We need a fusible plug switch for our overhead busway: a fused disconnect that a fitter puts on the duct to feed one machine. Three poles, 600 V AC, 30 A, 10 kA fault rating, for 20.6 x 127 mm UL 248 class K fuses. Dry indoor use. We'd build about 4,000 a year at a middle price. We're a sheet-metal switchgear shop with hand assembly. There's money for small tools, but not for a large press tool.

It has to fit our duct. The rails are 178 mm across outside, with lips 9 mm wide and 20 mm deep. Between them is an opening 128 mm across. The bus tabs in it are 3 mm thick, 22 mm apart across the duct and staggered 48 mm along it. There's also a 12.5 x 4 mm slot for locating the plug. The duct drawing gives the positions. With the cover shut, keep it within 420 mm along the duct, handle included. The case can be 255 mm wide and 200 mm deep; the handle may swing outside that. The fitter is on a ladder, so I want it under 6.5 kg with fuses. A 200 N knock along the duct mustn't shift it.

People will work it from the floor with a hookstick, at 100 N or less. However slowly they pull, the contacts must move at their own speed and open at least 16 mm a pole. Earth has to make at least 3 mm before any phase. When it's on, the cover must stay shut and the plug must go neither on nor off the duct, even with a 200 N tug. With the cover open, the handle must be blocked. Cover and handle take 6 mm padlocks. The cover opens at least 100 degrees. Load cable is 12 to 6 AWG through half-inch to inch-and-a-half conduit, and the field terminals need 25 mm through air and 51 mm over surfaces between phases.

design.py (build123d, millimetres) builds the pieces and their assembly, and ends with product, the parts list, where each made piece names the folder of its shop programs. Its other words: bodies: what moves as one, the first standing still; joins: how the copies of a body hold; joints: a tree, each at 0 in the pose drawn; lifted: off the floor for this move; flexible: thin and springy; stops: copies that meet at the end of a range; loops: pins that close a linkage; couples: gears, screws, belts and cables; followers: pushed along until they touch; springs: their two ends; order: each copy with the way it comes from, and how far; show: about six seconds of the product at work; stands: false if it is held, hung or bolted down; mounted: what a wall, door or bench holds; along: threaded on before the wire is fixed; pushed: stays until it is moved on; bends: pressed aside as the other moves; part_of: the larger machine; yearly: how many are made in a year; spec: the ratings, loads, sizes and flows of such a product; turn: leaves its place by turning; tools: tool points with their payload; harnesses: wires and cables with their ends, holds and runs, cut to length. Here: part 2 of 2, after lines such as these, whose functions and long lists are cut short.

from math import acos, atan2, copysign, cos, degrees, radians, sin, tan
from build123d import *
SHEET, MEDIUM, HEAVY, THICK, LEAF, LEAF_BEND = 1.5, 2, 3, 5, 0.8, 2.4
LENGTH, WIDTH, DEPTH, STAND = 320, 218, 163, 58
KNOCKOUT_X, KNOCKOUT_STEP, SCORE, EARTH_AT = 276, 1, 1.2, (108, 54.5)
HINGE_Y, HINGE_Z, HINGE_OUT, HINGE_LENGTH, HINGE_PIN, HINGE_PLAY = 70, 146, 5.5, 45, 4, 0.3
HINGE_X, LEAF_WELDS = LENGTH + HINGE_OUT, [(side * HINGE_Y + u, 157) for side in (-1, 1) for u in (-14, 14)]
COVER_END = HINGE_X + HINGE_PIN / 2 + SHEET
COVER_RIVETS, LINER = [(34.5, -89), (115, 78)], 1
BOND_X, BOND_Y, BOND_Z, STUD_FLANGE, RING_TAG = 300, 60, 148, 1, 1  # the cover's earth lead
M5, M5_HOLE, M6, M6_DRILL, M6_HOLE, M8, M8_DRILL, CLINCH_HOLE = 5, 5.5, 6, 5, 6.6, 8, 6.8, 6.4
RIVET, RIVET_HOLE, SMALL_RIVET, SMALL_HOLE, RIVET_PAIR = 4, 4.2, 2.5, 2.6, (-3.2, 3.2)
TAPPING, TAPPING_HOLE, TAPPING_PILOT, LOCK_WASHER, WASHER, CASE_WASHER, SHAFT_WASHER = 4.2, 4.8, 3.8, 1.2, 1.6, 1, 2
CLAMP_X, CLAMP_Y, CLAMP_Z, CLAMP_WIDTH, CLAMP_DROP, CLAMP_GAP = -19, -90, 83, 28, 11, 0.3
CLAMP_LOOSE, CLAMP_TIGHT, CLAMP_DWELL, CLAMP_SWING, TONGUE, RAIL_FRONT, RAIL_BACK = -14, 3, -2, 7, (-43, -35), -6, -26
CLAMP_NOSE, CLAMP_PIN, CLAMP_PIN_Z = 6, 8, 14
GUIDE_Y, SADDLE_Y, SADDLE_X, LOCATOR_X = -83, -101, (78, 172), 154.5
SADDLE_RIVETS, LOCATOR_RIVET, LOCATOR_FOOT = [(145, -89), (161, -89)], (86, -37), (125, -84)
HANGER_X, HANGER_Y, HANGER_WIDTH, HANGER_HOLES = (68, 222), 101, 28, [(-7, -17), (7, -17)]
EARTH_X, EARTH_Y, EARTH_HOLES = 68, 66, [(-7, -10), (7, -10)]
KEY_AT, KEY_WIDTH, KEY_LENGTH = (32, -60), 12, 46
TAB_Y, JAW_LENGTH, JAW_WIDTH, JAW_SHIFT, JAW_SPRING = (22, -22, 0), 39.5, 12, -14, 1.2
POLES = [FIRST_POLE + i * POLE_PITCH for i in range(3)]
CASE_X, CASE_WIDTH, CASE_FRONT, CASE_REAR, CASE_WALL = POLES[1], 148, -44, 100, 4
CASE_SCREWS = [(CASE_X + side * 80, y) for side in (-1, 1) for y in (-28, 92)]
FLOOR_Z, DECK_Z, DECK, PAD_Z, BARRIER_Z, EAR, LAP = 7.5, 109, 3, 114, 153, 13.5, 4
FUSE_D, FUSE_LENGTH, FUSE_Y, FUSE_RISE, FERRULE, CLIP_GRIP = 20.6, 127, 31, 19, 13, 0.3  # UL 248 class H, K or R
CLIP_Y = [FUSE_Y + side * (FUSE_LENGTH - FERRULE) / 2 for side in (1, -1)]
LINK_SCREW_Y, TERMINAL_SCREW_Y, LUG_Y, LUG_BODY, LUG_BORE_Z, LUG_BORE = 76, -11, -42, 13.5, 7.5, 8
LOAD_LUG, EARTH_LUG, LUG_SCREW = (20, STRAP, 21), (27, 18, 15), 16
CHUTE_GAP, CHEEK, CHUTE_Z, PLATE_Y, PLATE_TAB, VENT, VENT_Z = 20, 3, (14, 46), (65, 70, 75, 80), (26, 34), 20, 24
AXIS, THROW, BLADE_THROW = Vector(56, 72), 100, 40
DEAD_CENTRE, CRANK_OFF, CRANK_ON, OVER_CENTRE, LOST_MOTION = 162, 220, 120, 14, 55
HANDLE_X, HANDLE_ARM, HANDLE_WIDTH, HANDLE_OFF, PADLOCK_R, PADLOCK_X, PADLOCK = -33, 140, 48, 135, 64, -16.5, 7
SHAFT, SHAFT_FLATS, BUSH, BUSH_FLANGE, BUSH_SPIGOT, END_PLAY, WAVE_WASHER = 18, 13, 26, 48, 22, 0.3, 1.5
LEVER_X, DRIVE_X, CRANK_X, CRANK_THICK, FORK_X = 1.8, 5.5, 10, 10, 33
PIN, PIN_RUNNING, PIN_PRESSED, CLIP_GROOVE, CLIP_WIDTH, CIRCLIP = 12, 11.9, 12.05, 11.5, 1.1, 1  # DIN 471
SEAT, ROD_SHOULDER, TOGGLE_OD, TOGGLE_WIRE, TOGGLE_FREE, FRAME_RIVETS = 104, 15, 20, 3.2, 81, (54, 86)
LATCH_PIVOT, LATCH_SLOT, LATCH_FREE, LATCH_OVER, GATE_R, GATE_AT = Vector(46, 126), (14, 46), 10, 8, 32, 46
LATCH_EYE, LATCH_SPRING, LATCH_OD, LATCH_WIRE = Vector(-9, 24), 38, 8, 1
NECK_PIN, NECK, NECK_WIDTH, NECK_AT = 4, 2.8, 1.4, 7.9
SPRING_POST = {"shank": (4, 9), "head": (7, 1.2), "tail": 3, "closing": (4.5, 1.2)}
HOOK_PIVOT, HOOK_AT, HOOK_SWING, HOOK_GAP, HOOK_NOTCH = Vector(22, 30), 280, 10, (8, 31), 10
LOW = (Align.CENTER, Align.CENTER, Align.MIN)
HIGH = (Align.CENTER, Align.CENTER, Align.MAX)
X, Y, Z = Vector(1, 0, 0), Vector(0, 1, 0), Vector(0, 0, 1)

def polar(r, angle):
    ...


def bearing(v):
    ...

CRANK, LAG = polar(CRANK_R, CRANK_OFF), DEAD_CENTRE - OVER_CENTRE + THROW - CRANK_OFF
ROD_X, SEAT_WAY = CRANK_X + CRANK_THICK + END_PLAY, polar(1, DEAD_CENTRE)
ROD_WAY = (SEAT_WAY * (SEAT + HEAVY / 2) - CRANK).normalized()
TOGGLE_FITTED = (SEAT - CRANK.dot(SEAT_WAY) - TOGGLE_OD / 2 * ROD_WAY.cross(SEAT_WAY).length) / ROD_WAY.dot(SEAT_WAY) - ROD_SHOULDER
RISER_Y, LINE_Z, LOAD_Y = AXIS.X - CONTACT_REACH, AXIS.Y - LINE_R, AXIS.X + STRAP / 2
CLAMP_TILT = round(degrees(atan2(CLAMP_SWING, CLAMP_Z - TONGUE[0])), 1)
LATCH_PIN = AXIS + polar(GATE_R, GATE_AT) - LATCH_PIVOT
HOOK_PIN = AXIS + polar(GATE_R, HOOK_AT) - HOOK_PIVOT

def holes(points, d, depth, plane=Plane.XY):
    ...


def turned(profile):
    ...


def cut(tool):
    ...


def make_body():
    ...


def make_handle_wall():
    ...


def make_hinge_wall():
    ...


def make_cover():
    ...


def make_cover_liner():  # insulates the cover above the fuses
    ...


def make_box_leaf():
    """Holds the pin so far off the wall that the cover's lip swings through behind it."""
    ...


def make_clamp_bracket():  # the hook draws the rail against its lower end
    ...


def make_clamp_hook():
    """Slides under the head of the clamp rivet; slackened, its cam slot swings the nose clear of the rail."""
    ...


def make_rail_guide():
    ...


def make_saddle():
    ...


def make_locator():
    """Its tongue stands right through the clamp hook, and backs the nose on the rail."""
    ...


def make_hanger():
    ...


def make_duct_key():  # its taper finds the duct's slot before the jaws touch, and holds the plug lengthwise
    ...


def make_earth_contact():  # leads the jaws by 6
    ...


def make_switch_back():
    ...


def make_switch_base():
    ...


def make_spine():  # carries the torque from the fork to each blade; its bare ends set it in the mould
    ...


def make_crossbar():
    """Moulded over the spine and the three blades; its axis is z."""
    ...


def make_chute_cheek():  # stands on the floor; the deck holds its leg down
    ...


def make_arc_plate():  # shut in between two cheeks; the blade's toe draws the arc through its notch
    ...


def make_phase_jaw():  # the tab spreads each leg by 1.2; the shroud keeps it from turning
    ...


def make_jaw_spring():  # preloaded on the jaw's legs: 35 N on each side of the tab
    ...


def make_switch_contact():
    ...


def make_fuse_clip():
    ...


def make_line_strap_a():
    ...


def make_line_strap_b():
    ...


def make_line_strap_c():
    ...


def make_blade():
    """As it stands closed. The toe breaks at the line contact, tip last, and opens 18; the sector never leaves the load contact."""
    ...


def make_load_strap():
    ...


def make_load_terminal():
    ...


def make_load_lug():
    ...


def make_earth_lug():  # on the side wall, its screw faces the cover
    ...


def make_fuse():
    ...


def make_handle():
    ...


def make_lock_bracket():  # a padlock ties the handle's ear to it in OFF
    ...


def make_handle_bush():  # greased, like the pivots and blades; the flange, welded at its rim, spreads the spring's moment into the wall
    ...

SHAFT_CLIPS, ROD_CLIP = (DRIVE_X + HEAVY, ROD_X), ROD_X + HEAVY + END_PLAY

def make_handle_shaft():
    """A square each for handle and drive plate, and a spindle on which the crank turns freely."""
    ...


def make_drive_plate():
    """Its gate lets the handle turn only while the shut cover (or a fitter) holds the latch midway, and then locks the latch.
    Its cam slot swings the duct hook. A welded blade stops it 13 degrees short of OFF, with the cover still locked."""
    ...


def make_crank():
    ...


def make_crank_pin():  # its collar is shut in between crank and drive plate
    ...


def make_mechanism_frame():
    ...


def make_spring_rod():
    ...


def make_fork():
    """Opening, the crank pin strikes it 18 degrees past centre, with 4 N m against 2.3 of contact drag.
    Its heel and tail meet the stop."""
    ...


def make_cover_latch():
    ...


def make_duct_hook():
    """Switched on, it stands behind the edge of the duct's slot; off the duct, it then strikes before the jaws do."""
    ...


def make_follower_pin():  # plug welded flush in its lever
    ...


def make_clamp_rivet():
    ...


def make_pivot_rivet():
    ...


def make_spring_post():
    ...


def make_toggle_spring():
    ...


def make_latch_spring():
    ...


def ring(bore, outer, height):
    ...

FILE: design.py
def pan_screw(d, length, head, height):
    with BuildPart() as screw:
        Cylinder(head / 2, height, align=LOW)
        fillet(screw.edges().sort_by(Axis.Z)[-1], 0.55 * height)
        Cylinder(d / 2, length, align=HIGH)
        with Locations(Pos(Z=height), Pos(Z=height) * Rot(Z=90)):
            Box(d, d / 5, height / 2, align=HIGH, mode=Mode.SUBTRACT)
    return screw.part


def hexagon(flats, height):
    with BuildPart() as prism:
        with BuildSketch():
            RegularPolygon(flats / 2, 6, major_radius=False)
        extrude(amount=height)
    return prism.part


def make_case_screw():
    with BuildPart() as screw:
        Cylinder(4.25, M5, align=LOW)
        Cylinder(M5 / 2, 90, align=HIGH)
        cut(Pos(Z=M5) * hexagon(4, -2.75))
    return screw.part


def make_lug_screw():
    with BuildPart() as screw:
        Cylinder(M6 / 2, LUG_SCREW, align=HIGH)
        chamfer(screw.edges().sort_by(Axis.Z)[0], 0.6)
        cut(hexagon(3, -6.2))
    return screw.part


def hex_nut(d, flats, height):
    with BuildPart() as nut:
        add(hexagon(flats, height))
        cut(holes([(0, 0)], d, height))
    return nut.part


def make_earth_stud():
    return turned([(0, 0), (3.25, 0), (3.25, STUD_FLANGE), (M5 / 2, STUD_FLANGE), (M5 / 2, 10), (0, 10)])


def make_latch_pin():
    with BuildPart() as pin:
        Cylinder(NECK_PIN / 2, NECK_AT + 1.5 * NECK_WIDTH, align=LOW)
        cut(Pos(Z=NECK_AT - NECK_WIDTH / 2) * ring(NECK, NECK_PIN, NECK_WIDTH))
    return pin.part


def make_clinch_nut():
    return turned([(M5 / 2, -0.9), (CLINCH_HOLE / 2, -0.9), (CLINCH_HOLE / 2, 0), (4.35, 0), (4.35, 2), (M5 / 2, 2)])


def make_circlip():
    with BuildPart() as clip:
        with BuildSketch():
            Circle(CLIP_GROOVE / 2 + 1.6)
            with Locations((-3.3, -6.5), (3.3, -6.5)):
                Circle(1.7)
                Circle(0.85, mode=Mode.SUBTRACT)
            Circle(CLIP_GROOVE / 2, mode=Mode.SUBTRACT)
            Rectangle(3.3, PIN, align=(Align.CENTER, Align.MAX), mode=Mode.SUBTRACT)
        extrude(amount=CIRCLIP)
    return clip.part


def solid_rivet(grip, d=RIVET):
    rim, rise, dome = 0.875 * d, 0.6 * d, 0.95 * d
    with BuildPart() as rivet:
        with BuildSketch(Plane.XZ):
            with BuildLine():
                RadiusArc((0, rise), (rim, 0), dome)
                Polyline((rim, 0), (d / 2, 0), (d / 2, -grip), (rim, -grip))
                RadiusArc((rim, -grip), (0, -grip - rise), dome)
                Line((0, -grip - rise), (0, rise))
            make_face()
        revolve(axis=Axis.Z)
    return rivet.part


def make_hinge_pin():
    with BuildPart() as pin:
        Cylinder(HINGE_PIN / 2, HINGE_LENGTH, align=LOW)
        chamfer(pin.edges().filter_by(GeomType.CIRCLE), 0.4)
    return pin.part


# Places
HANGER_RIVETS = [(x + u, HANGER_Y + v) for x in HANGER_X for u, v in HANGER_HOLES]
EARTH_RIVETS = [(EARTH_X + u, side * (EARTH_Y + v)) for side in (1, -1) for u, v in EARTH_HOLES]
PIVOTS = [LATCH_PIVOT, HOOK_PIVOT]
LATCH_LOOP = LATCH_PIVOT + LATCH_EYE - X * (NECK + LATCH_WIRE) / 2
POST_AT = LATCH_LOOP + X * (LATCH_SPRING - (SPRING_POST["shank"][0] + LATCH_WIRE) / 2)
CHEEK_X = [x + side * (CHUTE_GAP + CHEEK) / 2 for x in POLES for side in (-1, 1)]
TOGGLE_X, STRAP_Z = ROD_X + HEAVY / 2, PAD_Z + MEDIUM
TOGGLE_FROM = AXIS + CRANK + ROD_WAY * ROD_SHOULDER


def at(x=0, y=0, z=0):
    return Pos(x, y, STAND + z)


def on_end(x, point, angle=0):
    """Parallel to the end wall, with the piece's z along +x."""
    return at(x, point.X, point.Y) * Plane.YZ.location * Rot(Z=angle)


def spot(place):
    return list(place.position)


FLIP, ACROSS = Rot(X=180), Rot(Z=90)
JAWS = [at(x + JAW_SHIFT, y, FLOOR_Z) * FLIP for x, y in zip(POLES, TAB_Y)]
CONTACTS = [at(x, RISER_Y, LINE_Z) * Rot(X=-90) * ACROSS for x in POLES] + [at(x, LOAD_Y, PAD_Z) * FLIP * ACROSS for x in POLES]
CLIPS = [at(x, y, STRAP_Z) * ACROSS for y in CLIP_Y for x in POLES]
LUGS = [at(x, LUG_Y, STRAP_Z) for x in POLES] + [at(EARTH_AT[0], SHEET - WIDTH / 2, EARTH_AT[1]) * Rot(X=-90)]
LUG_BORES = [p * Pos(0, -LUG_BODY, LUG_BORE_Z) * Rot(X=a) for p, a in zip(LUGS, (0, 0, 0, 90))]
# Bolted laps: the place of the nut, and the thickness that it clamps
LAPS = [(p * Pos(Z=HEAVY), HEAVY + MEDIUM) for p in LUGS[:3]] + [(LUGS[3] * Pos(Z=-SHEET) * FLIP, HEAVY + SHEET)]
HINGES = [at(HINGE_X, side * HINGE_Y, HINGE_Z) for side in (-1, 1)]
SHAFT_END = on_end(HANDLE_X, AXIS) * FLIP
LATCH_PULL = on_end(LEVER_X + NECK_AT, LATCH_LOOP) * Rot(0, 90, 90)
CLAMP = at(CLAMP_X, CLAMP_Y, CLAMP_Z)
BRACKET_RIVETS = [at(*p, SHEET) for p in (*HANGER_RIVETS, LOCATOR_FOOT)] + [on_end(0, AXIS + SEAT_WAY * r) * FLIP for r in FRAME_RIVETS]
STUDS = [at(LENGTH - SHEET, -BOND_Y, BOND_Z) * Rot(Y=-90), at(BOND_X, BOND_Y, DEPTH) * FLIP]
CASE_EARS = [at(*p, AXIS.Y + EAR) for p in CASE_SCREWS]
NUTS = [p for p, grip in LAPS] + [p * Pos(Z=STUD_FLANGE + RING_TAG + LOCK_WASHER) for p in STUDS]
LOCK_WASHERS = [p * Pos(Z=STUD_FLANGE + RING_TAG) for p in STUDS] + [p * Pos(Z=CASE_WASHER) for p in CASE_EARS]

if __name__ == "__main__":
    box_leaf, hanger, earth_contact, stud = make_box_leaf(), make_hanger(), make_earth_contact(), make_earth_stud()
    jaw, jaw_spring, contact, clip, lug = make_phase_jaw(), make_jaw_spring(), make_switch_contact(), make_fuse_clip(), make_load_lug()
    blade, load_strap, terminal, fuse = make_blade(), make_load_strap(), make_load_terminal(), make_fuse()
    cheek, arc_plate, pivot_rivet = make_chute_cheek(), make_arc_plate(), make_pivot_rivet()
    nut, clinch_nut, case_screw, lug_screw = hex_nut(M5, 8, 4.7), make_clinch_nut(), make_case_screw(), make_lug_screw()
    lap_screw, case_washer = pan_screw(M5, 12, 9.5, 3.7), ring(5.3, 10, CASE_WASHER)
    strap_screw, shaft_screw = pan_screw(TAPPING, 13, 8, 3.5), pan_screw(M8, 12, 16, 6)
    lock_washer, conical_washer = ring(5.1, 9.2, LOCK_WASHER), ring(5.3, 11, LOCK_WASHER)  # both as pressed flat
    hinge_pin, follower_pin, circlip, contact_rivet = make_hinge_pin(), make_follower_pin(), make_circlip(), solid_rivet(LEAF + MEDIUM, SMALL_RIVET)
    earth_rivet, cover_rivet, saddle_rivet, bracket_rivet = (solid_rivet(SHEET + t) for t in (LEAF, LINER, MEDIUM, HEAVY))
    assembly = Compound(children=[
        at() * make_body(),  # Body-1
        at() * make_handle_wall(),  # Handle wall-1
        at(LENGTH) * Rot(Z=180) * make_hinge_wall(),  # Hinge wall-1
        at(z=DEPTH) * make_cover(),  # Cover-1
        at(z=DEPTH - LINER) * make_cover_liner(),  # Cover liner-1
        *[at(*p, DEPTH + SHEET) * cover_rivet for p in COVER_RIVETS],  # Cover rivet
        *[p * Rot(0, -90, 90) * box_leaf for p in HINGES],  # Box leaf
        *[p * stud for p in STUDS],  # Earth stud
        *[p * Pos(Y=HINGE_LENGTH / 2) * Rot(X=90) * hinge_pin for p in HINGES],  # Hinge pin
        at(y=CLAMP_Y) * make_clamp_bracket(),  # Clamp bracket-1
        at(y=CLAMP_Y) * make_clamp_hook(),  # Clamp hook-1
        on_end(-THICK, Vector(CLAMP_Y, CLAMP_PIN_Z)) * FLIP * make_clamp_rivet(),  # Clamp rivet-1
        CLAMP * ring(6.4, 12, WASHER),  # Clamp washer-1
        CLAMP * Pos(Z=WASHER) * pan_screw(M6, 45, 12, 4.6),  # Clamp screw, nylon patch-1
        CLAMP * Pos(Z=-THICK - 2 * LEAF) * ring(M6 - 0.08, 11, LEAF),  # Screw retainer-1
        at() * make_rail_guide(),  # Rail guide-1
        at() * make_saddle(),  # Saddle-1
        at() * make_locator(),  # Locator-1
        at(LOCATOR_RIVET[0], SADDLE_Y, LOCATOR_RIVET[1]) * Rot(X=90) * solid_rivet(MEDIUM + HEAVY),  # Locator rivet-1
        at(*KEY_AT) * make_duct_key(),  # Duct key-1
        *[at(x, HANGER_Y) * hanger for x in HANGER_X],  # Hanger
        *[at(EARTH_X) * Rot(Z=a) * Pos(Y=EARTH_Y) * earth_contact for a in (0, 180)],  # Earth contact
        *[at(*p, SHEET) * earth_rivet for p in EARTH_RIVETS],  # Earth rivet
        *[at(*p, SHEET) * saddle_rivet for p in SADDLE_RIVETS],  # Saddle rivet
        *[p * bracket_rivet for p in BRACKET_RIVETS],  # Bracket rivet
        at(EARTH_AT[0], WIDTH / 2, EARTH_AT[1]) * Rot(X=-90) * solid_rivet(SHEET, M5),  # Blanking rivet-1
        at() * make_switch_back(),  # Switch back-1
        at() * make_switch_base(),  # Switch base-1
        *[p * case_washer for p in CASE_EARS],  # Case washer
        *[p * Pos(Z=CASE_WASHER + LOCK_WASHER) * case_screw for p in CASE_EARS],  # Case screw
        *[at(*p) * FLIP * clinch_nut for p in CASE_SCREWS],  # Clinch nut
        *[p * jaw for p in JAWS],  # Phase jaw
        *[p * Pos(Z=-MEDIUM - JAW_SPRING) * jaw_spring for p in JAWS],  # Jaw spring
        *[p * Pos(Z=LEAF) * solid_rivet(LEAF + MEDIUM + JAW_SPRING) for p in JAWS],  # Jaw rivet
        at(POLES[0]) * make_line_strap_a(),  # Line strap A-1
        at(POLES[1]) * make_line_strap_b(),  # Line strap B-1
        at(POLES[2]) * make_line_strap_c(),  # Line strap C-1
        *[p * contact for p in CONTACTS],  # Switch contact
        *[p * Pos(u, 0, LEAF) * contact_rivet for p in CONTACTS + CLIPS for u in RIVET_PAIR],  # Contact rivet
        on_end(0, AXIS, BLADE_THROW) * make_crossbar(),  # Crossbar-1
        on_end(0, AXIS, BLADE_THROW) * make_spine(),  # Spine-1
        on_end(FORK_X, AXIS) * make_fork(),  # Fork-1
        *[on_end(x - HEAVY / 2, AXIS, BLADE_THROW) * blade for x in POLES],  # Blade
        *[on_end(x - CHEEK / 2, Vector()) * cheek for x in CHEEK_X],  # Chute cheek
        *[at(x, y) * Rot(X=90) * arc_plate for x in POLES for y in PLATE_Y],  # Arc plate
        *[at(x, 0, PAD_Z) * load_strap for x in POLES],  # Load strap
        *[at(x, 0, PAD_Z) * terminal for x in POLES],  # Load terminal
        *[p * clip for p in CLIPS],  # Fuse clip
        *[at(x, FUSE_Y, STRAP_Z + FUSE_RISE) * Rot(X=90) * fuse for x in POLES],  # Fuse
        *[p * lug for p in LUGS[:3]],  # Load lug
        LUGS[3] * make_earth_lug(),  # Earth lug-1
        *[p * Pos(Z=LUG_SCREW - 2.5) * lug_screw for p in LUG_BORES],  # Lug screw
        *[p * nut for p in NUTS],  # Nut
        *[p * lock_washer for p in LOCK_WASHERS],  # Lock washer
        *[p * Pos(Z=-grip) * FLIP * conical_washer for p, grip in LAPS],  # Conical washer
        *[p * Pos(Z=-grip - LOCK_WASHER) * FLIP * lap_screw for p, grip in LAPS],  # Terminal screw
        *[at(x, y, FLOOR_Z + MEDIUM) * strap_screw for x, y in zip(POLES, TAB_Y)],  # Strap screw
        *[at(x, y, STRAP_Z) * strap_screw for y in (LINK_SCREW_Y, TERMINAL_SCREW_Y) for x in POLES],  # Strap screw
        on_end(HANDLE_X, AXIS, HANDLE_OFF) * make_handle(),  # Handle-1
        on_end(0, AXIS + polar(PADLOCK_R, HANDLE_OFF), HANDLE_OFF + 180) * make_lock_bracket(),  # Lock bracket-1
        on_end(0, AXIS) * make_handle_bush(),  # Handle bush-1
        on_end(HANDLE_X + HEAVY, AXIS) * ring(SHAFT + 0.5, BUSH, WAVE_WASHER),  # Wave washer-1
        on_end(0, AXIS, HANDLE_OFF) * make_handle_shaft(),  # Handle shaft-1
        SHAFT_END * ring(8.4, 24, SHAFT_WASHER),  # Shaft washer-1
        SHAFT_END * Pos(Z=SHAFT_WASHER) * shaft_screw,  # Shaft screw, thread lock-1
        on_end(DRIVE_X, AXIS) * make_drive_plate(),  # Drive plate-1
        on_end(CRANK_X, AXIS, CRANK_OFF) * make_crank(),  # Crank-1
        on_end(0, AXIS + CRANK) * make_crank_pin(),  # Crank pin-1
        *[on_end(x, p) * circlip for x, p in zip((*SHAFT_CLIPS, ROD_CLIP), (AXIS, AXIS, AXIS + CRANK))],  # Circlip
        on_end(SHEET, AXIS, DEAD_CENTRE - 180) * make_mechanism_frame(),  # Mechanism frame-1
        on_end(ROD_X, AXIS + CRANK, bearing(ROD_WAY)) * make_spring_rod(),  # Spring rod-1
        on_end(TOGGLE_X, TOGGLE_FROM, bearing(ROD_WAY)) * Rot(0, 90, 180) * make_toggle_spring(),  # Toggle spring-1
        on_end(LEVER_X, LATCH_PIVOT) * make_cover_latch(),  # Cover latch-1
        on_end(LEVER_X, LATCH_PIVOT + LATCH_EYE) * make_latch_pin(),  # Latch pin-1
        on_end(SHEET, POST_AT) * make_spring_post(),  # Spring post-1
        LATCH_PULL * make_latch_spring(),  # Latch spring-1
        on_end(LEVER_X, HOOK_PIVOT) * make_duct_hook(),  # Duct hook-1
        *[on_end(LEVER_X, p) * follower_pin for p in (LATCH_PIVOT + LATCH_PIN, HOOK_PIVOT + HOOK_PIN)],  # Follower pin
        *[on_end(SHEET, p) * pivot_rivet for p in PIVOTS],  # Pivot rivet
    ])


def made(material, finish, *names, **more):
    return {n: {"folder": n.lower().replace(" ", "_"), "material": material, "finish": finish, **more} for n in names}


def each(name, last, first=1):
    return [f"{name}-{n}" for n in range(first, last + 1)]


def put(copies, way=None, travel=40):
    step = {"put": [copies] if isinstance(copies, str) else copies}
    if isinstance(way, list):
        return step | {"path": [list(move) for move in way]}
    return step if way is None else step | {"from": list(way), "travel": travel}


def rivets(n, way):
    """Set on an anvil that reaches into the contact or clip from its side."""
    return put(each("Contact rivet", 2 * n, 2 * n - 1), way)


def hinge(name, on, moves, place, axis, limits, **more):
    return {"name": name, "type": "hinge", "on": on, "moves": moves, "at": spot(place), "axis": list(axis), "range": limits, **more}


def stroke(start, end, slack):
    """The handle takes up the lost motion and winds the spring; past the dead centre the crank snaps to the end of the frame's slot."""
    poses = ((start - slack, slack, 0.25), (CRANK_OFF - DEAD_CENTRE - slack, slack, 0.5), (end, 0, 0.2))
    return [{"move": {"handle": handle, "lost motion": lost}, "seconds": seconds} for handle, lost, seconds in poses]


SLACK, CROSSBAR_RANGE = [-LAG, LOST_MOTION - LAG], [-2, BLADE_THROW + 2]
CYCLE = stroke(0, THROW, SLACK[0]) + stroke(THROW, 0, SLACK[1])
SPRING_SEAT, ROD_ALONG, ROD_TILT = on_end(TOGGLE_X, AXIS + SEAT_WAY * (SEAT + HEAVY / 2)), Vector(0, ROD_WAY.X, ROD_WAY.Y), 18
ROD_SWING = Axis((0, 0, 0), X.cross(ROD_ALONG))
PAINT, YELLOW_ZINC = "#9aa79b paint", "#aaa772 zinc steel"
LIP_BEND = Vector(COVER_END - 2 * SHEET - HINGE_X, DEPTH - SHEET - HINGE_Z)  # this bend meets the hinge wall when the cover is wide open
COVER_OPEN = round(bearing(LIP_BEND) + degrees(acos((2 * SHEET - HINGE_OUT) / LIP_BEND.length)))

product = {
    "name": "Fusible busway plug switch, 30 A 600 V three-pole",
    "yearly": 4000,
    "pieces": {
        **made("steel DC01", PAINT, "Body", "Handle wall", "Hinge wall", "Cover", "Rail guide", "Lock bracket", "Duct key"),
        **made("structural steel S355", PAINT, "Box leaf", "Clamp bracket", "Clamp hook", "Locator", "Handle"),
        **made("steel DC01", YELLOW_ZINC, "Saddle", "Spring rod"),
        **made("steel DC01", "zinc steel", "Arc plate"),
        **made("structural steel S355", "zinc steel", "Fork", "Spine"),
        **made("mild steel S235", PAINT, "Handle bush"),
        **made("structural steel S355", YELLOW_ZINC, "Hanger", "Cover latch", "Duct hook", "Mechanism frame", "Drive plate", "Crank", "Follower pin"),
        **made("steel C45", YELLOW_ZINC, "Crank pin"),
        **made("free-cutting steel 11SMnPb30", "zinc steel", "Handle shaft"),
        **made("cold-heading steel C10C", "zinc steel", "Pivot rivet", "Spring post", "Clamp rivet", set=True),
        **made("spring steel", "blackened steel", "Toggle spring", "Latch spring"),
        **made("stainless spring steel 301", "stainless steel", "Jaw spring", flexible=True),
        **made("beryllium copper", "silver", "Phase jaw", flexible=True),  # C17200 in mill-hardened spring temper
        **made("phosphor bronze", "silver", "Switch contact", "Fuse clip", flexible=True),
        **made("phosphor bronze", "tin", "Earth contact", flexible=True),
        **made("copper ETP", "silver", "Blade"),
        **made("copper ETP", "tin", "Line strap A", "Line strap B", "Line strap C", "Load strap", "Load terminal"),
        **made("aluminium 6061-T6", "tin", "Load lug", "Earth lug"),
        **made("BMC", "#2b2826 plastic", "Switch back", "Switch base"),
        **made("BMC", "#8c2f24 plastic", "Crossbar", "Chute cheek"),
        **made("vulcanised fibre", "#56606a plastic", "Cover liner"),
        "Fuse": {"bought": "cartridge fuse 30 A 600 V, UL 248 class K5, 20.6 x 127", "material": "brass", "finish": "brass", "grams": 60},  # a fibre tube with brass caps
        "Terminal screw": {"bought": "ISO7045 M5x12"},
        "Shaft screw, thread lock": {"bought": "ISO7045 M8x12"},
        "Clamp screw, nylon patch": {"bought": "ISO7045 M6x45"},
        "Case screw": {"bought": "ISO4762 M5x90"},
        "Strap screw": {"bought": "TAPPING 4.2x13"},  # the thread-cutting kind for thermosets
        "Lug screw": {"bought": "ISO4026 M6x16"},
        "Nut": {"bought": "ISO4032 M5"},
        "Clinch nut": {"bought": "CLINCH M5"},
        "Clamp washer": {"bought": "ISO7089 M6"},
        "Hinge pin": {"bought": "ISO2338 4x45"},
        "Contact rivet": {"bought": "RIVET 2.5x2.8", "material": "copper", "finish": "copper"},
        "Jaw rivet": {"bought": "RIVET 4x4", "material": "copper", "finish": "copper"},
        "Locator rivet": {"bought": "RIVET 4x5"},
        "Earth rivet": {"bought": "RIVET 4x2.3"},
        "Cover rivet": {"bought": "RIVET 4x2.5"},
        "Saddle rivet": {"bought": "RIVET 4x3.5"},
        "Bracket rivet": {"bought": "RIVET 4x4.5"},
        "Blanking rivet": {"bought": "RIVET 5x1.5"},
        "Case washer": {"bought": "ISO7089 M5"},
        "Earth stud": {"bought": "weld stud M5 x 10, ISO 13918 PT, steel 4.8, copper plated", "material": "mild steel S235", "finish": "copper plated steel",
                       "grams": 1.4, "threads": [{"male": True, "d": M5, "pitch": 0.8, "from": [0, 0, 2], "to": [0, 0, 10]}]},
        "Latch pin": {"bought": "grooved pin with neck DIN 1469 C 4 x 10", "material": "zinc steel", "finish": "zinc steel", "grams": 0.9},
        "Screw retainer": {"bought": "push-on screw retaining washer M6, 11 x 0.8", "material": "spring steel", "finish": "zinc steel", "grams": 0.4},
        "Lock washer": {"bought": "spring lock washer M5, DIN 127 B, 5.1 x 9.2 x 1.2", "material": "zinc steel", "finish": "zinc steel", "grams": 0.4},
        "Shaft washer": {"bought": "large or penny washer ISO7093 M8, 24 x 2, zinc steel", "material": "zinc steel", "finish": "zinc steel", "grams": 6.2},
        "Conical washer": {"bought": "conical spring washer M5, DIN 6796, 5.3 x 11 x 1.2", "material": "spring steel", "finish": "zinc steel", "grams": 0.7},
        "Wave washer": {"bought": "wave spring washer 18.5 x 26 x 0.5, for 18 mm shaft, 150 N", "material": "spring steel", "finish": "zinc steel",
                        "grams": 1},
        "Circlip": {"bought": "shaft circlip DIN 471 12 x 1, groove 11.5 x 1.1", "material": "spring steel", "finish": "blackened spring steel", "grams": 0.5,
                    "flexible": True},
    },
    "bodies": {
        "box": ["Body-1"],
        "cover": ["Cover-1", "Cover liner-1", *each("Cover rivet", 2), *each("Hinge pin", 2), "Earth stud-2", "Lock washer-2", "Nut-6"],
        "handle": ["Handle-1", "Handle shaft-1", "Drive plate-1", "Shaft washer-1", "Shaft screw, thread lock-1", *each("Circlip", 2)],
        "crank": ["Crank-1", "Crank pin-1", "Circlip-3"],
        "rod": ["Spring rod-1", "Toggle spring-1"],
        "crossbar": ["Crossbar-1", "Spine-1", "Fork-1", *each("Blade", 3)],
        "latch": ["Cover latch-1", "Follower pin-1", "Latch pin-1"],
        "duct hook": ["Duct hook-1", "Follower pin-2"],
        "clamp": ["Clamp hook-1"],
        "clamp screw": ["Clamp screw, nylon patch-1", "Screw retainer-1"],
        "clamp seat": ["Clamp washer-1"],
    },
    "joins": [
        *[[c, "Body-1", "weld"] for c in ("Handle wall-1", "Hinge wall-1", "Rail guide-1", "Duct key-1")],  # spot welds
        *[[c, "Handle wall-1", "weld"] for c in ("Clamp bracket-1", "Lock bracket-1", "Handle bush-1")],  # projection welds
        *[[c, "Hinge wall-1", "weld"] for c in each("Box leaf", 2)],  # plug welds
        ["Earth stud-1", "Hinge wall-1", "weld"],  # stud welds
        ["Earth stud-2", "Cover-1", "weld"],
        ["Spine-1", "Fork-1", "weld"],  # plug welds
        ["Follower pin-1", "Cover latch-1", "weld"],
        ["Follower pin-2", "Duct hook-1", "weld"],
        ["Crank pin-1", "Crank-1", "press"],
        *[[f"Hinge pin-{n}", "Cover-1", "crimp"] for n in (1, 2)],
        ["Screw retainer-1", "Clamp screw, nylon patch-1", "press"],  # its sprung teeth bite the shank
        ["Latch pin-1", "Cover latch-1", "press"],
        *[[c, "Body-1", "press"] for c in each("Clinch nut", 4)],  # the sheet flows into their undercuts
        *[[c, "Handle wall-1", "stake"] for c in ("Spring post-1", *each("Pivot rivet", 2))],
        *[["Crossbar-1", c, "overmould"] for c in ("Spine-1", *each("Blade", 3))],
        *[[f"Fuse clip-{n + 1}", f"Fuse-{n % 3 + 1}", "clamp"] for n in range(6)],
    ],
    "joints": [
        hinge("handle", "box", "handle", on_end(0, AXIS), -X, [0, THROW], holds_by=["Wave washer-1", "Handle-1"]),
        hinge("lost motion", "handle", "crank", on_end(CRANK_X, AXIS), -X, SLACK, after={"handle": THROW / 2}),
        hinge("rod", "crank", "rod", on_end(TOGGLE_X, AXIS + CRANK), X, [-1, 130]),
        hinge("crossbar", "box", "crossbar", on_end(CASE_X, AXIS), -X, CROSSBAR_RANGE),
        hinge("duct hook", "box", "duct hook", on_end(LEVER_X, HOOK_PIVOT), -X, [0, HOOK_SWING]),
        # The latch is pressed with the cover shut, and its spring pulls it past midway once that is open; both need the handle off
        hinge("latch", "box", "latch", on_end(LEVER_X, LATCH_PIVOT), X, [-LATCH_OVER, LATCH_FREE]),
        hinge("cover", "box", "cover", HINGES[0], Y, [0, COVER_OPEN], after={"latch": LATCH_FREE}, holds_by="hand"),
        # No pin: the screw rocks in the bracket's hole, on the edge of its washer
        hinge("clamp swing", "box", "clamp seat", CLAMP * Pos(Y=6), -X, [0, CLAMP_TILT], after={"clamp screw": 360 * CLAMP_LOOSE}, lifted=True),
        hinge("clamp screw", "clamp seat", "clamp screw", CLAMP, -Z, [360 * CLAMP_LOOSE, 360 * CLAMP_TIGHT], lifted=True),
        {"name": "clamp", "type": "slide", "on": "clamp seat", "moves": "clamp", "at": spot(CLAMP), "axis": list(Z), "range": [CLAMP_LOOSE, CLAMP_TIGHT], "lifted": True},
    ],
    "loops": [{"between": ["rod", "box"], "type": "slot", "at": spot(SPRING_SEAT), "axis": list(X), "along": list(ROD_ALONG)}],
    "couples": [{"follows": "clamp", "drive": "clamp screw", "ratio": 1 / 360, "between": ["Clamp hook-1", "Clamp screw, nylon patch-1"]}],
    "followers": [{"joint": "lost motion", "between": ["Crank pin-1", "Mechanism frame-1"], "pushed": True},
                  {"joint": "crossbar", "between": ["Fork-1", "Crank pin-1"], "pushed": True},
                  {"joint": "latch", "between": ["Cover latch-1", "Cover-1"], "toward": -1},
                  {"joint": "duct hook", "between": ["Follower pin-2", "Drive plate-1"], "pushed": True},
                  {"joint": "clamp swing", "between": ["Clamp hook-1", "Clamp rivet-1"], "pushed": True}],
    "stops": [
        *[{"joint": "handle", "at": a, "between": ["Drive plate-1", "Follower pin-1"]} for a in (0, THROW)],
        *[{"joint": "lost motion", "at": a, "between": ["Crank pin-1", "Drive plate-1"]} for a in SLACK],
        *[{"joint": "crossbar", "at": a, "between": ["Fork-1", "Switch back-1"]} for a in CROSSBAR_RANGE],
        *[{"joint": "latch", "at": a, "between": ["Follower pin-1", "Drive plate-1"]} for a in (-LATCH_OVER, LATCH_FREE)],
        *[{"joint": "clamp", "at": a, "between": ["Clamp hook-1", "Clamp rivet-1"]} for a in (CLAMP_LOOSE, CLAMP_TIGHT)],
        {"joint": "cover", "at": 0, "between": ["Cover-1", "Body-1"]},
        {"joint": "cover", "at": COVER_OPEN, "between": ["Cover-1", "Hinge wall-1"]},
    ],
    "bends": [[f"Switch contact-{n}", f"Blade-{n}"] for n in (1, 2, 3)],
    "springs": [
        {"copy": "Toggle spring-1", "from": ["rod", spot(on_end(TOGGLE_X, TOGGLE_FROM))],
         "to": ["box", spot(on_end(TOGGLE_X, TOGGLE_FROM + ROD_WAY * TOGGLE_FITTED))]},
        {"copy": "Latch spring-1", "from": ["latch", spot(LATCH_PULL)], "to": ["box", spot(LATCH_PULL * Pos(Z=LATCH_SPRING))]},
    ],
    "harnesses": [{"name": "Cover bond",
                   "ends": {end: {"on": f"Earth stud-{n + 1}", "by": "ring M5", "at": spot(STUDS[n] * Pos(Z=STUD_FLANGE)), "out": list(out), "row": list(axis)}
                            for n, (end, out, axis) in enumerate((("box", Y, -X), ("cover", -Y, -Z)))},
                   "runs": [{"via": ["box", 140, spot(at(BOND_X - 20, 0, BOND_Z)), "cover"], "cover": "green sleeve"}],
                   "wires": [["PE", "box.1", "cover.1", "AWG10 flex green-yellow"]]}],
    "order": [
        put("Body-1"),
        put(["Rail guide-1", "Duct key-1"], -Z),
        {"group": "handle end", "steps": [put("Handle wall-1"), put(["Handle bush-1", "Clamp bracket-1", "Lock bracket-1"], -X)]},
        put("@handle end", -X),
        {"group": "hinge end", "steps": [put("Hinge wall-1"), put(each("Box leaf", 2), X), put("Earth stud-1", -X)]},
        put("@hinge end", X),  # the welded box is now coated, its earth points masked
        put(each("Clinch nut", 4) + each("Earth contact", 2), -Z),
        put(each("Hanger", 2), -Z), put("Blanking rivet-1", Y),
        {"group": "saddle", "steps": [put("Locator-1"), put("Saddle-1", Z, 60), put("Locator rivet-1", -Y)]},
        put("@saddle", [-Z * 0.5, -Y * 40]),
        put(each("Earth rivet", 4) + each("Saddle rivet", 2) + each("Bracket rivet", 5), Z, DEPTH),
        {"group": "duct hook", "steps": [put("Duct hook-1"), put("Follower pin-2", X)]},
        put("@duct hook", [Y * 1.5 + X * 4, Z * 220]),
        {"group": "latch", "steps": [put("Cover latch-1"), put("Follower pin-1", X), put("Latch pin-1", X)]},
        put("@latch", X),
        put(["Spring post-1", *each("Pivot rivet", 2)], X),
        put("Mechanism frame-1", X),
        put(each("Bracket rivet", 7, 6), -X),
        {"group": "drive", "steps": [put("Drive plate-1"), put("Handle shaft-1", -X), put("Circlip-1", X)]},
        put("@drive", X, 60),
        put("Wave washer-1", -X), put("Handle-1", -X), put("Shaft washer-1", -X), put("Shaft screw, thread lock-1", -X),
        {"group": "crank", "steps": [put("Crank-1"), put("Crank pin-1", -X)]},
        put("@crank", X), put("Circlip-2", X),
        {"group": "toggle", "steps": [put("Spring rod-1"), put("Toggle spring-1", ROD_ALONG, SEAT)]},
        put("@toggle", [ROD_ALONG.rotate(ROD_SWING, ROD_TILT) * -22, X * 30, Z * DEPTH])
        | {"turn": {"at": spot(Pos(X=8) * SPRING_SEAT), "axis": list(ROD_SWING.direction), "angle": ROD_TILT}},
        put("Circlip-3", X),
        put("Latch spring-1", X),
        put("Clamp hook-1", -X), put("Clamp rivet-1", -X),
        put("Clamp washer-1", Z), put("Screw retainer-1", -X), put("Clamp screw, nylon patch-1", Z, 60),
        *[step for n, phase in enumerate("ABC", 1) for step in (
            {"group": f"line {n}", "steps": [put(f"Line strap {phase}-1"), put(f"Switch contact-{n}", Y), rivets(n, -Y),
                                             put(f"Phase jaw-{n}", -Z), put(f"Jaw spring-{n}", -X), put(f"Jaw rivet-{n}", Z)]},
            {"group": f"chute {n}", "steps": [put(f"Chute cheek-{2 * n - 1}"), put(each("Arc plate", 4 * n, 4 * n - 3), X), put(f"Chute cheek-{2 * n}", X)]})],
        {"group": "rotor", "steps": [put("Spine-1"), put("Fork-1", -X), put(each("Blade", 3), X, 160), put("Crossbar-1", Z)]},  # one moulding shot
        {"group": "switch", "steps": [put("Switch back-1"), *[put(f"@{unit} {n}", Z, 120) for unit in ("line", "chute") for n in (1, 2, 3)],
                                      put(each("Strap screw", 3), Z, 100), put("@rotor", Z, 100)]},
        put("@switch", [Y.rotate(Axis.X, CRANK_OFF) * -7, Z * 220]),
        put("Switch base-1", Z, DEPTH),
        put(each("Case washer", 4), Z, DEPTH), put(each("Lock washer", 6, 3), Z, DEPTH), put(each("Case screw", 4), Z, 180),
        *[step for n in (1, 2, 3) for step in (
            {"group": f"load {n}", "steps": [put(f"Load strap-{n}"), put(f"Switch contact-{n + 3}", -Z), rivets(n + 3, Z),
                                             put(f"Fuse clip-{n}", Z), rivets(n + 6, -Z)]},
            put(f"@load {n}", Z, 100),
            {"group": f"terminal {n}", "steps": [put(f"Load terminal-{n}"), put(f"Fuse clip-{n + 3}", Z), rivets(n + 9, -Z), put(f"Load lug-{n}", Z),
                                                 put(f"Nut-{n}", Z), put(f"Conical washer-{n}", -Z), put(f"Terminal screw-{n}", -Z), put(f"Lug screw-{n}", Z)]},
            put(f"@terminal {n}", Z, 100))],
        put(each("Strap screw", 9, 4), Z, 70),
        put("Earth lug-1", [Y * 5, Z * DEPTH]), put("Conical washer-4", Y, 20), put("Terminal screw-4", [Y * 26, Z * DEPTH]), put("Nut-4", -Y), put("Lug screw-4", Z, 100),
        put(each("Fuse", 3), Z),
        put("Lock washer-1", -X), put("Nut-5", -X),  # both studs get their nuts last, over the lead, with the cover open
        {"group": "cover", "steps": [put("Cover-1"), put("Earth stud-2", -Z), put("Cover liner-1", -Z), put(each("Cover rivet", 2), Z),
                                     put("Lock washer-2", -Z), put("Nut-6", -Z)]},
        put("@cover", Z),  # its slot cams the sprung latch aside
        put("Hinge pin-1", -Y, 50), put("Hinge pin-2", Y, 50),
    ],
    "show": [
        *CYCLE,
        {"move": {"latch": LATCH_FREE}, "seconds": 0.4}, {"move": {"cover": 110}, "seconds": 1.4},
        {"move": {"latch": -LATCH_OVER}, "seconds": 0.4}, {"move": {"latch": 0}, "seconds": 0.4},
        *[step | {"move": step["move"] | {"latch": 0}} for step in CYCLE],  # the latch is held midway for service
    ],
    "stands": False,
    "mounted": [*each("Hanger", 2), "Rail guide-1"],  # and the clamp hook, which moves
    "part_of": "plug-in busway",
    "spec": {
        "volts": 600, "amps": 30, "hz": 60, "ka": 10, "watts_lost": 15, "ip": 20,  # NEMA 1
        "grams": 8380,
        "mates": [["Fuse clip-1", "UL 248 class H, K, R fuse 20.6 x 127"], ["Phase jaw-1", "busway tab 3"], ["Hanger-1", "busway rail"]],
        "swap": {"pull": [0, 0, 1], "grip": "Body-1", "release": "clamp screw", "live": False, "tools": True},
        "work": [{"drive": "handle", "by": "arm", "out": "crossbar", "travel": BLADE_THROW, "newtons": 2300}],
        "loads": [{"joint": "handle", "newtons": 200}],
    },
}
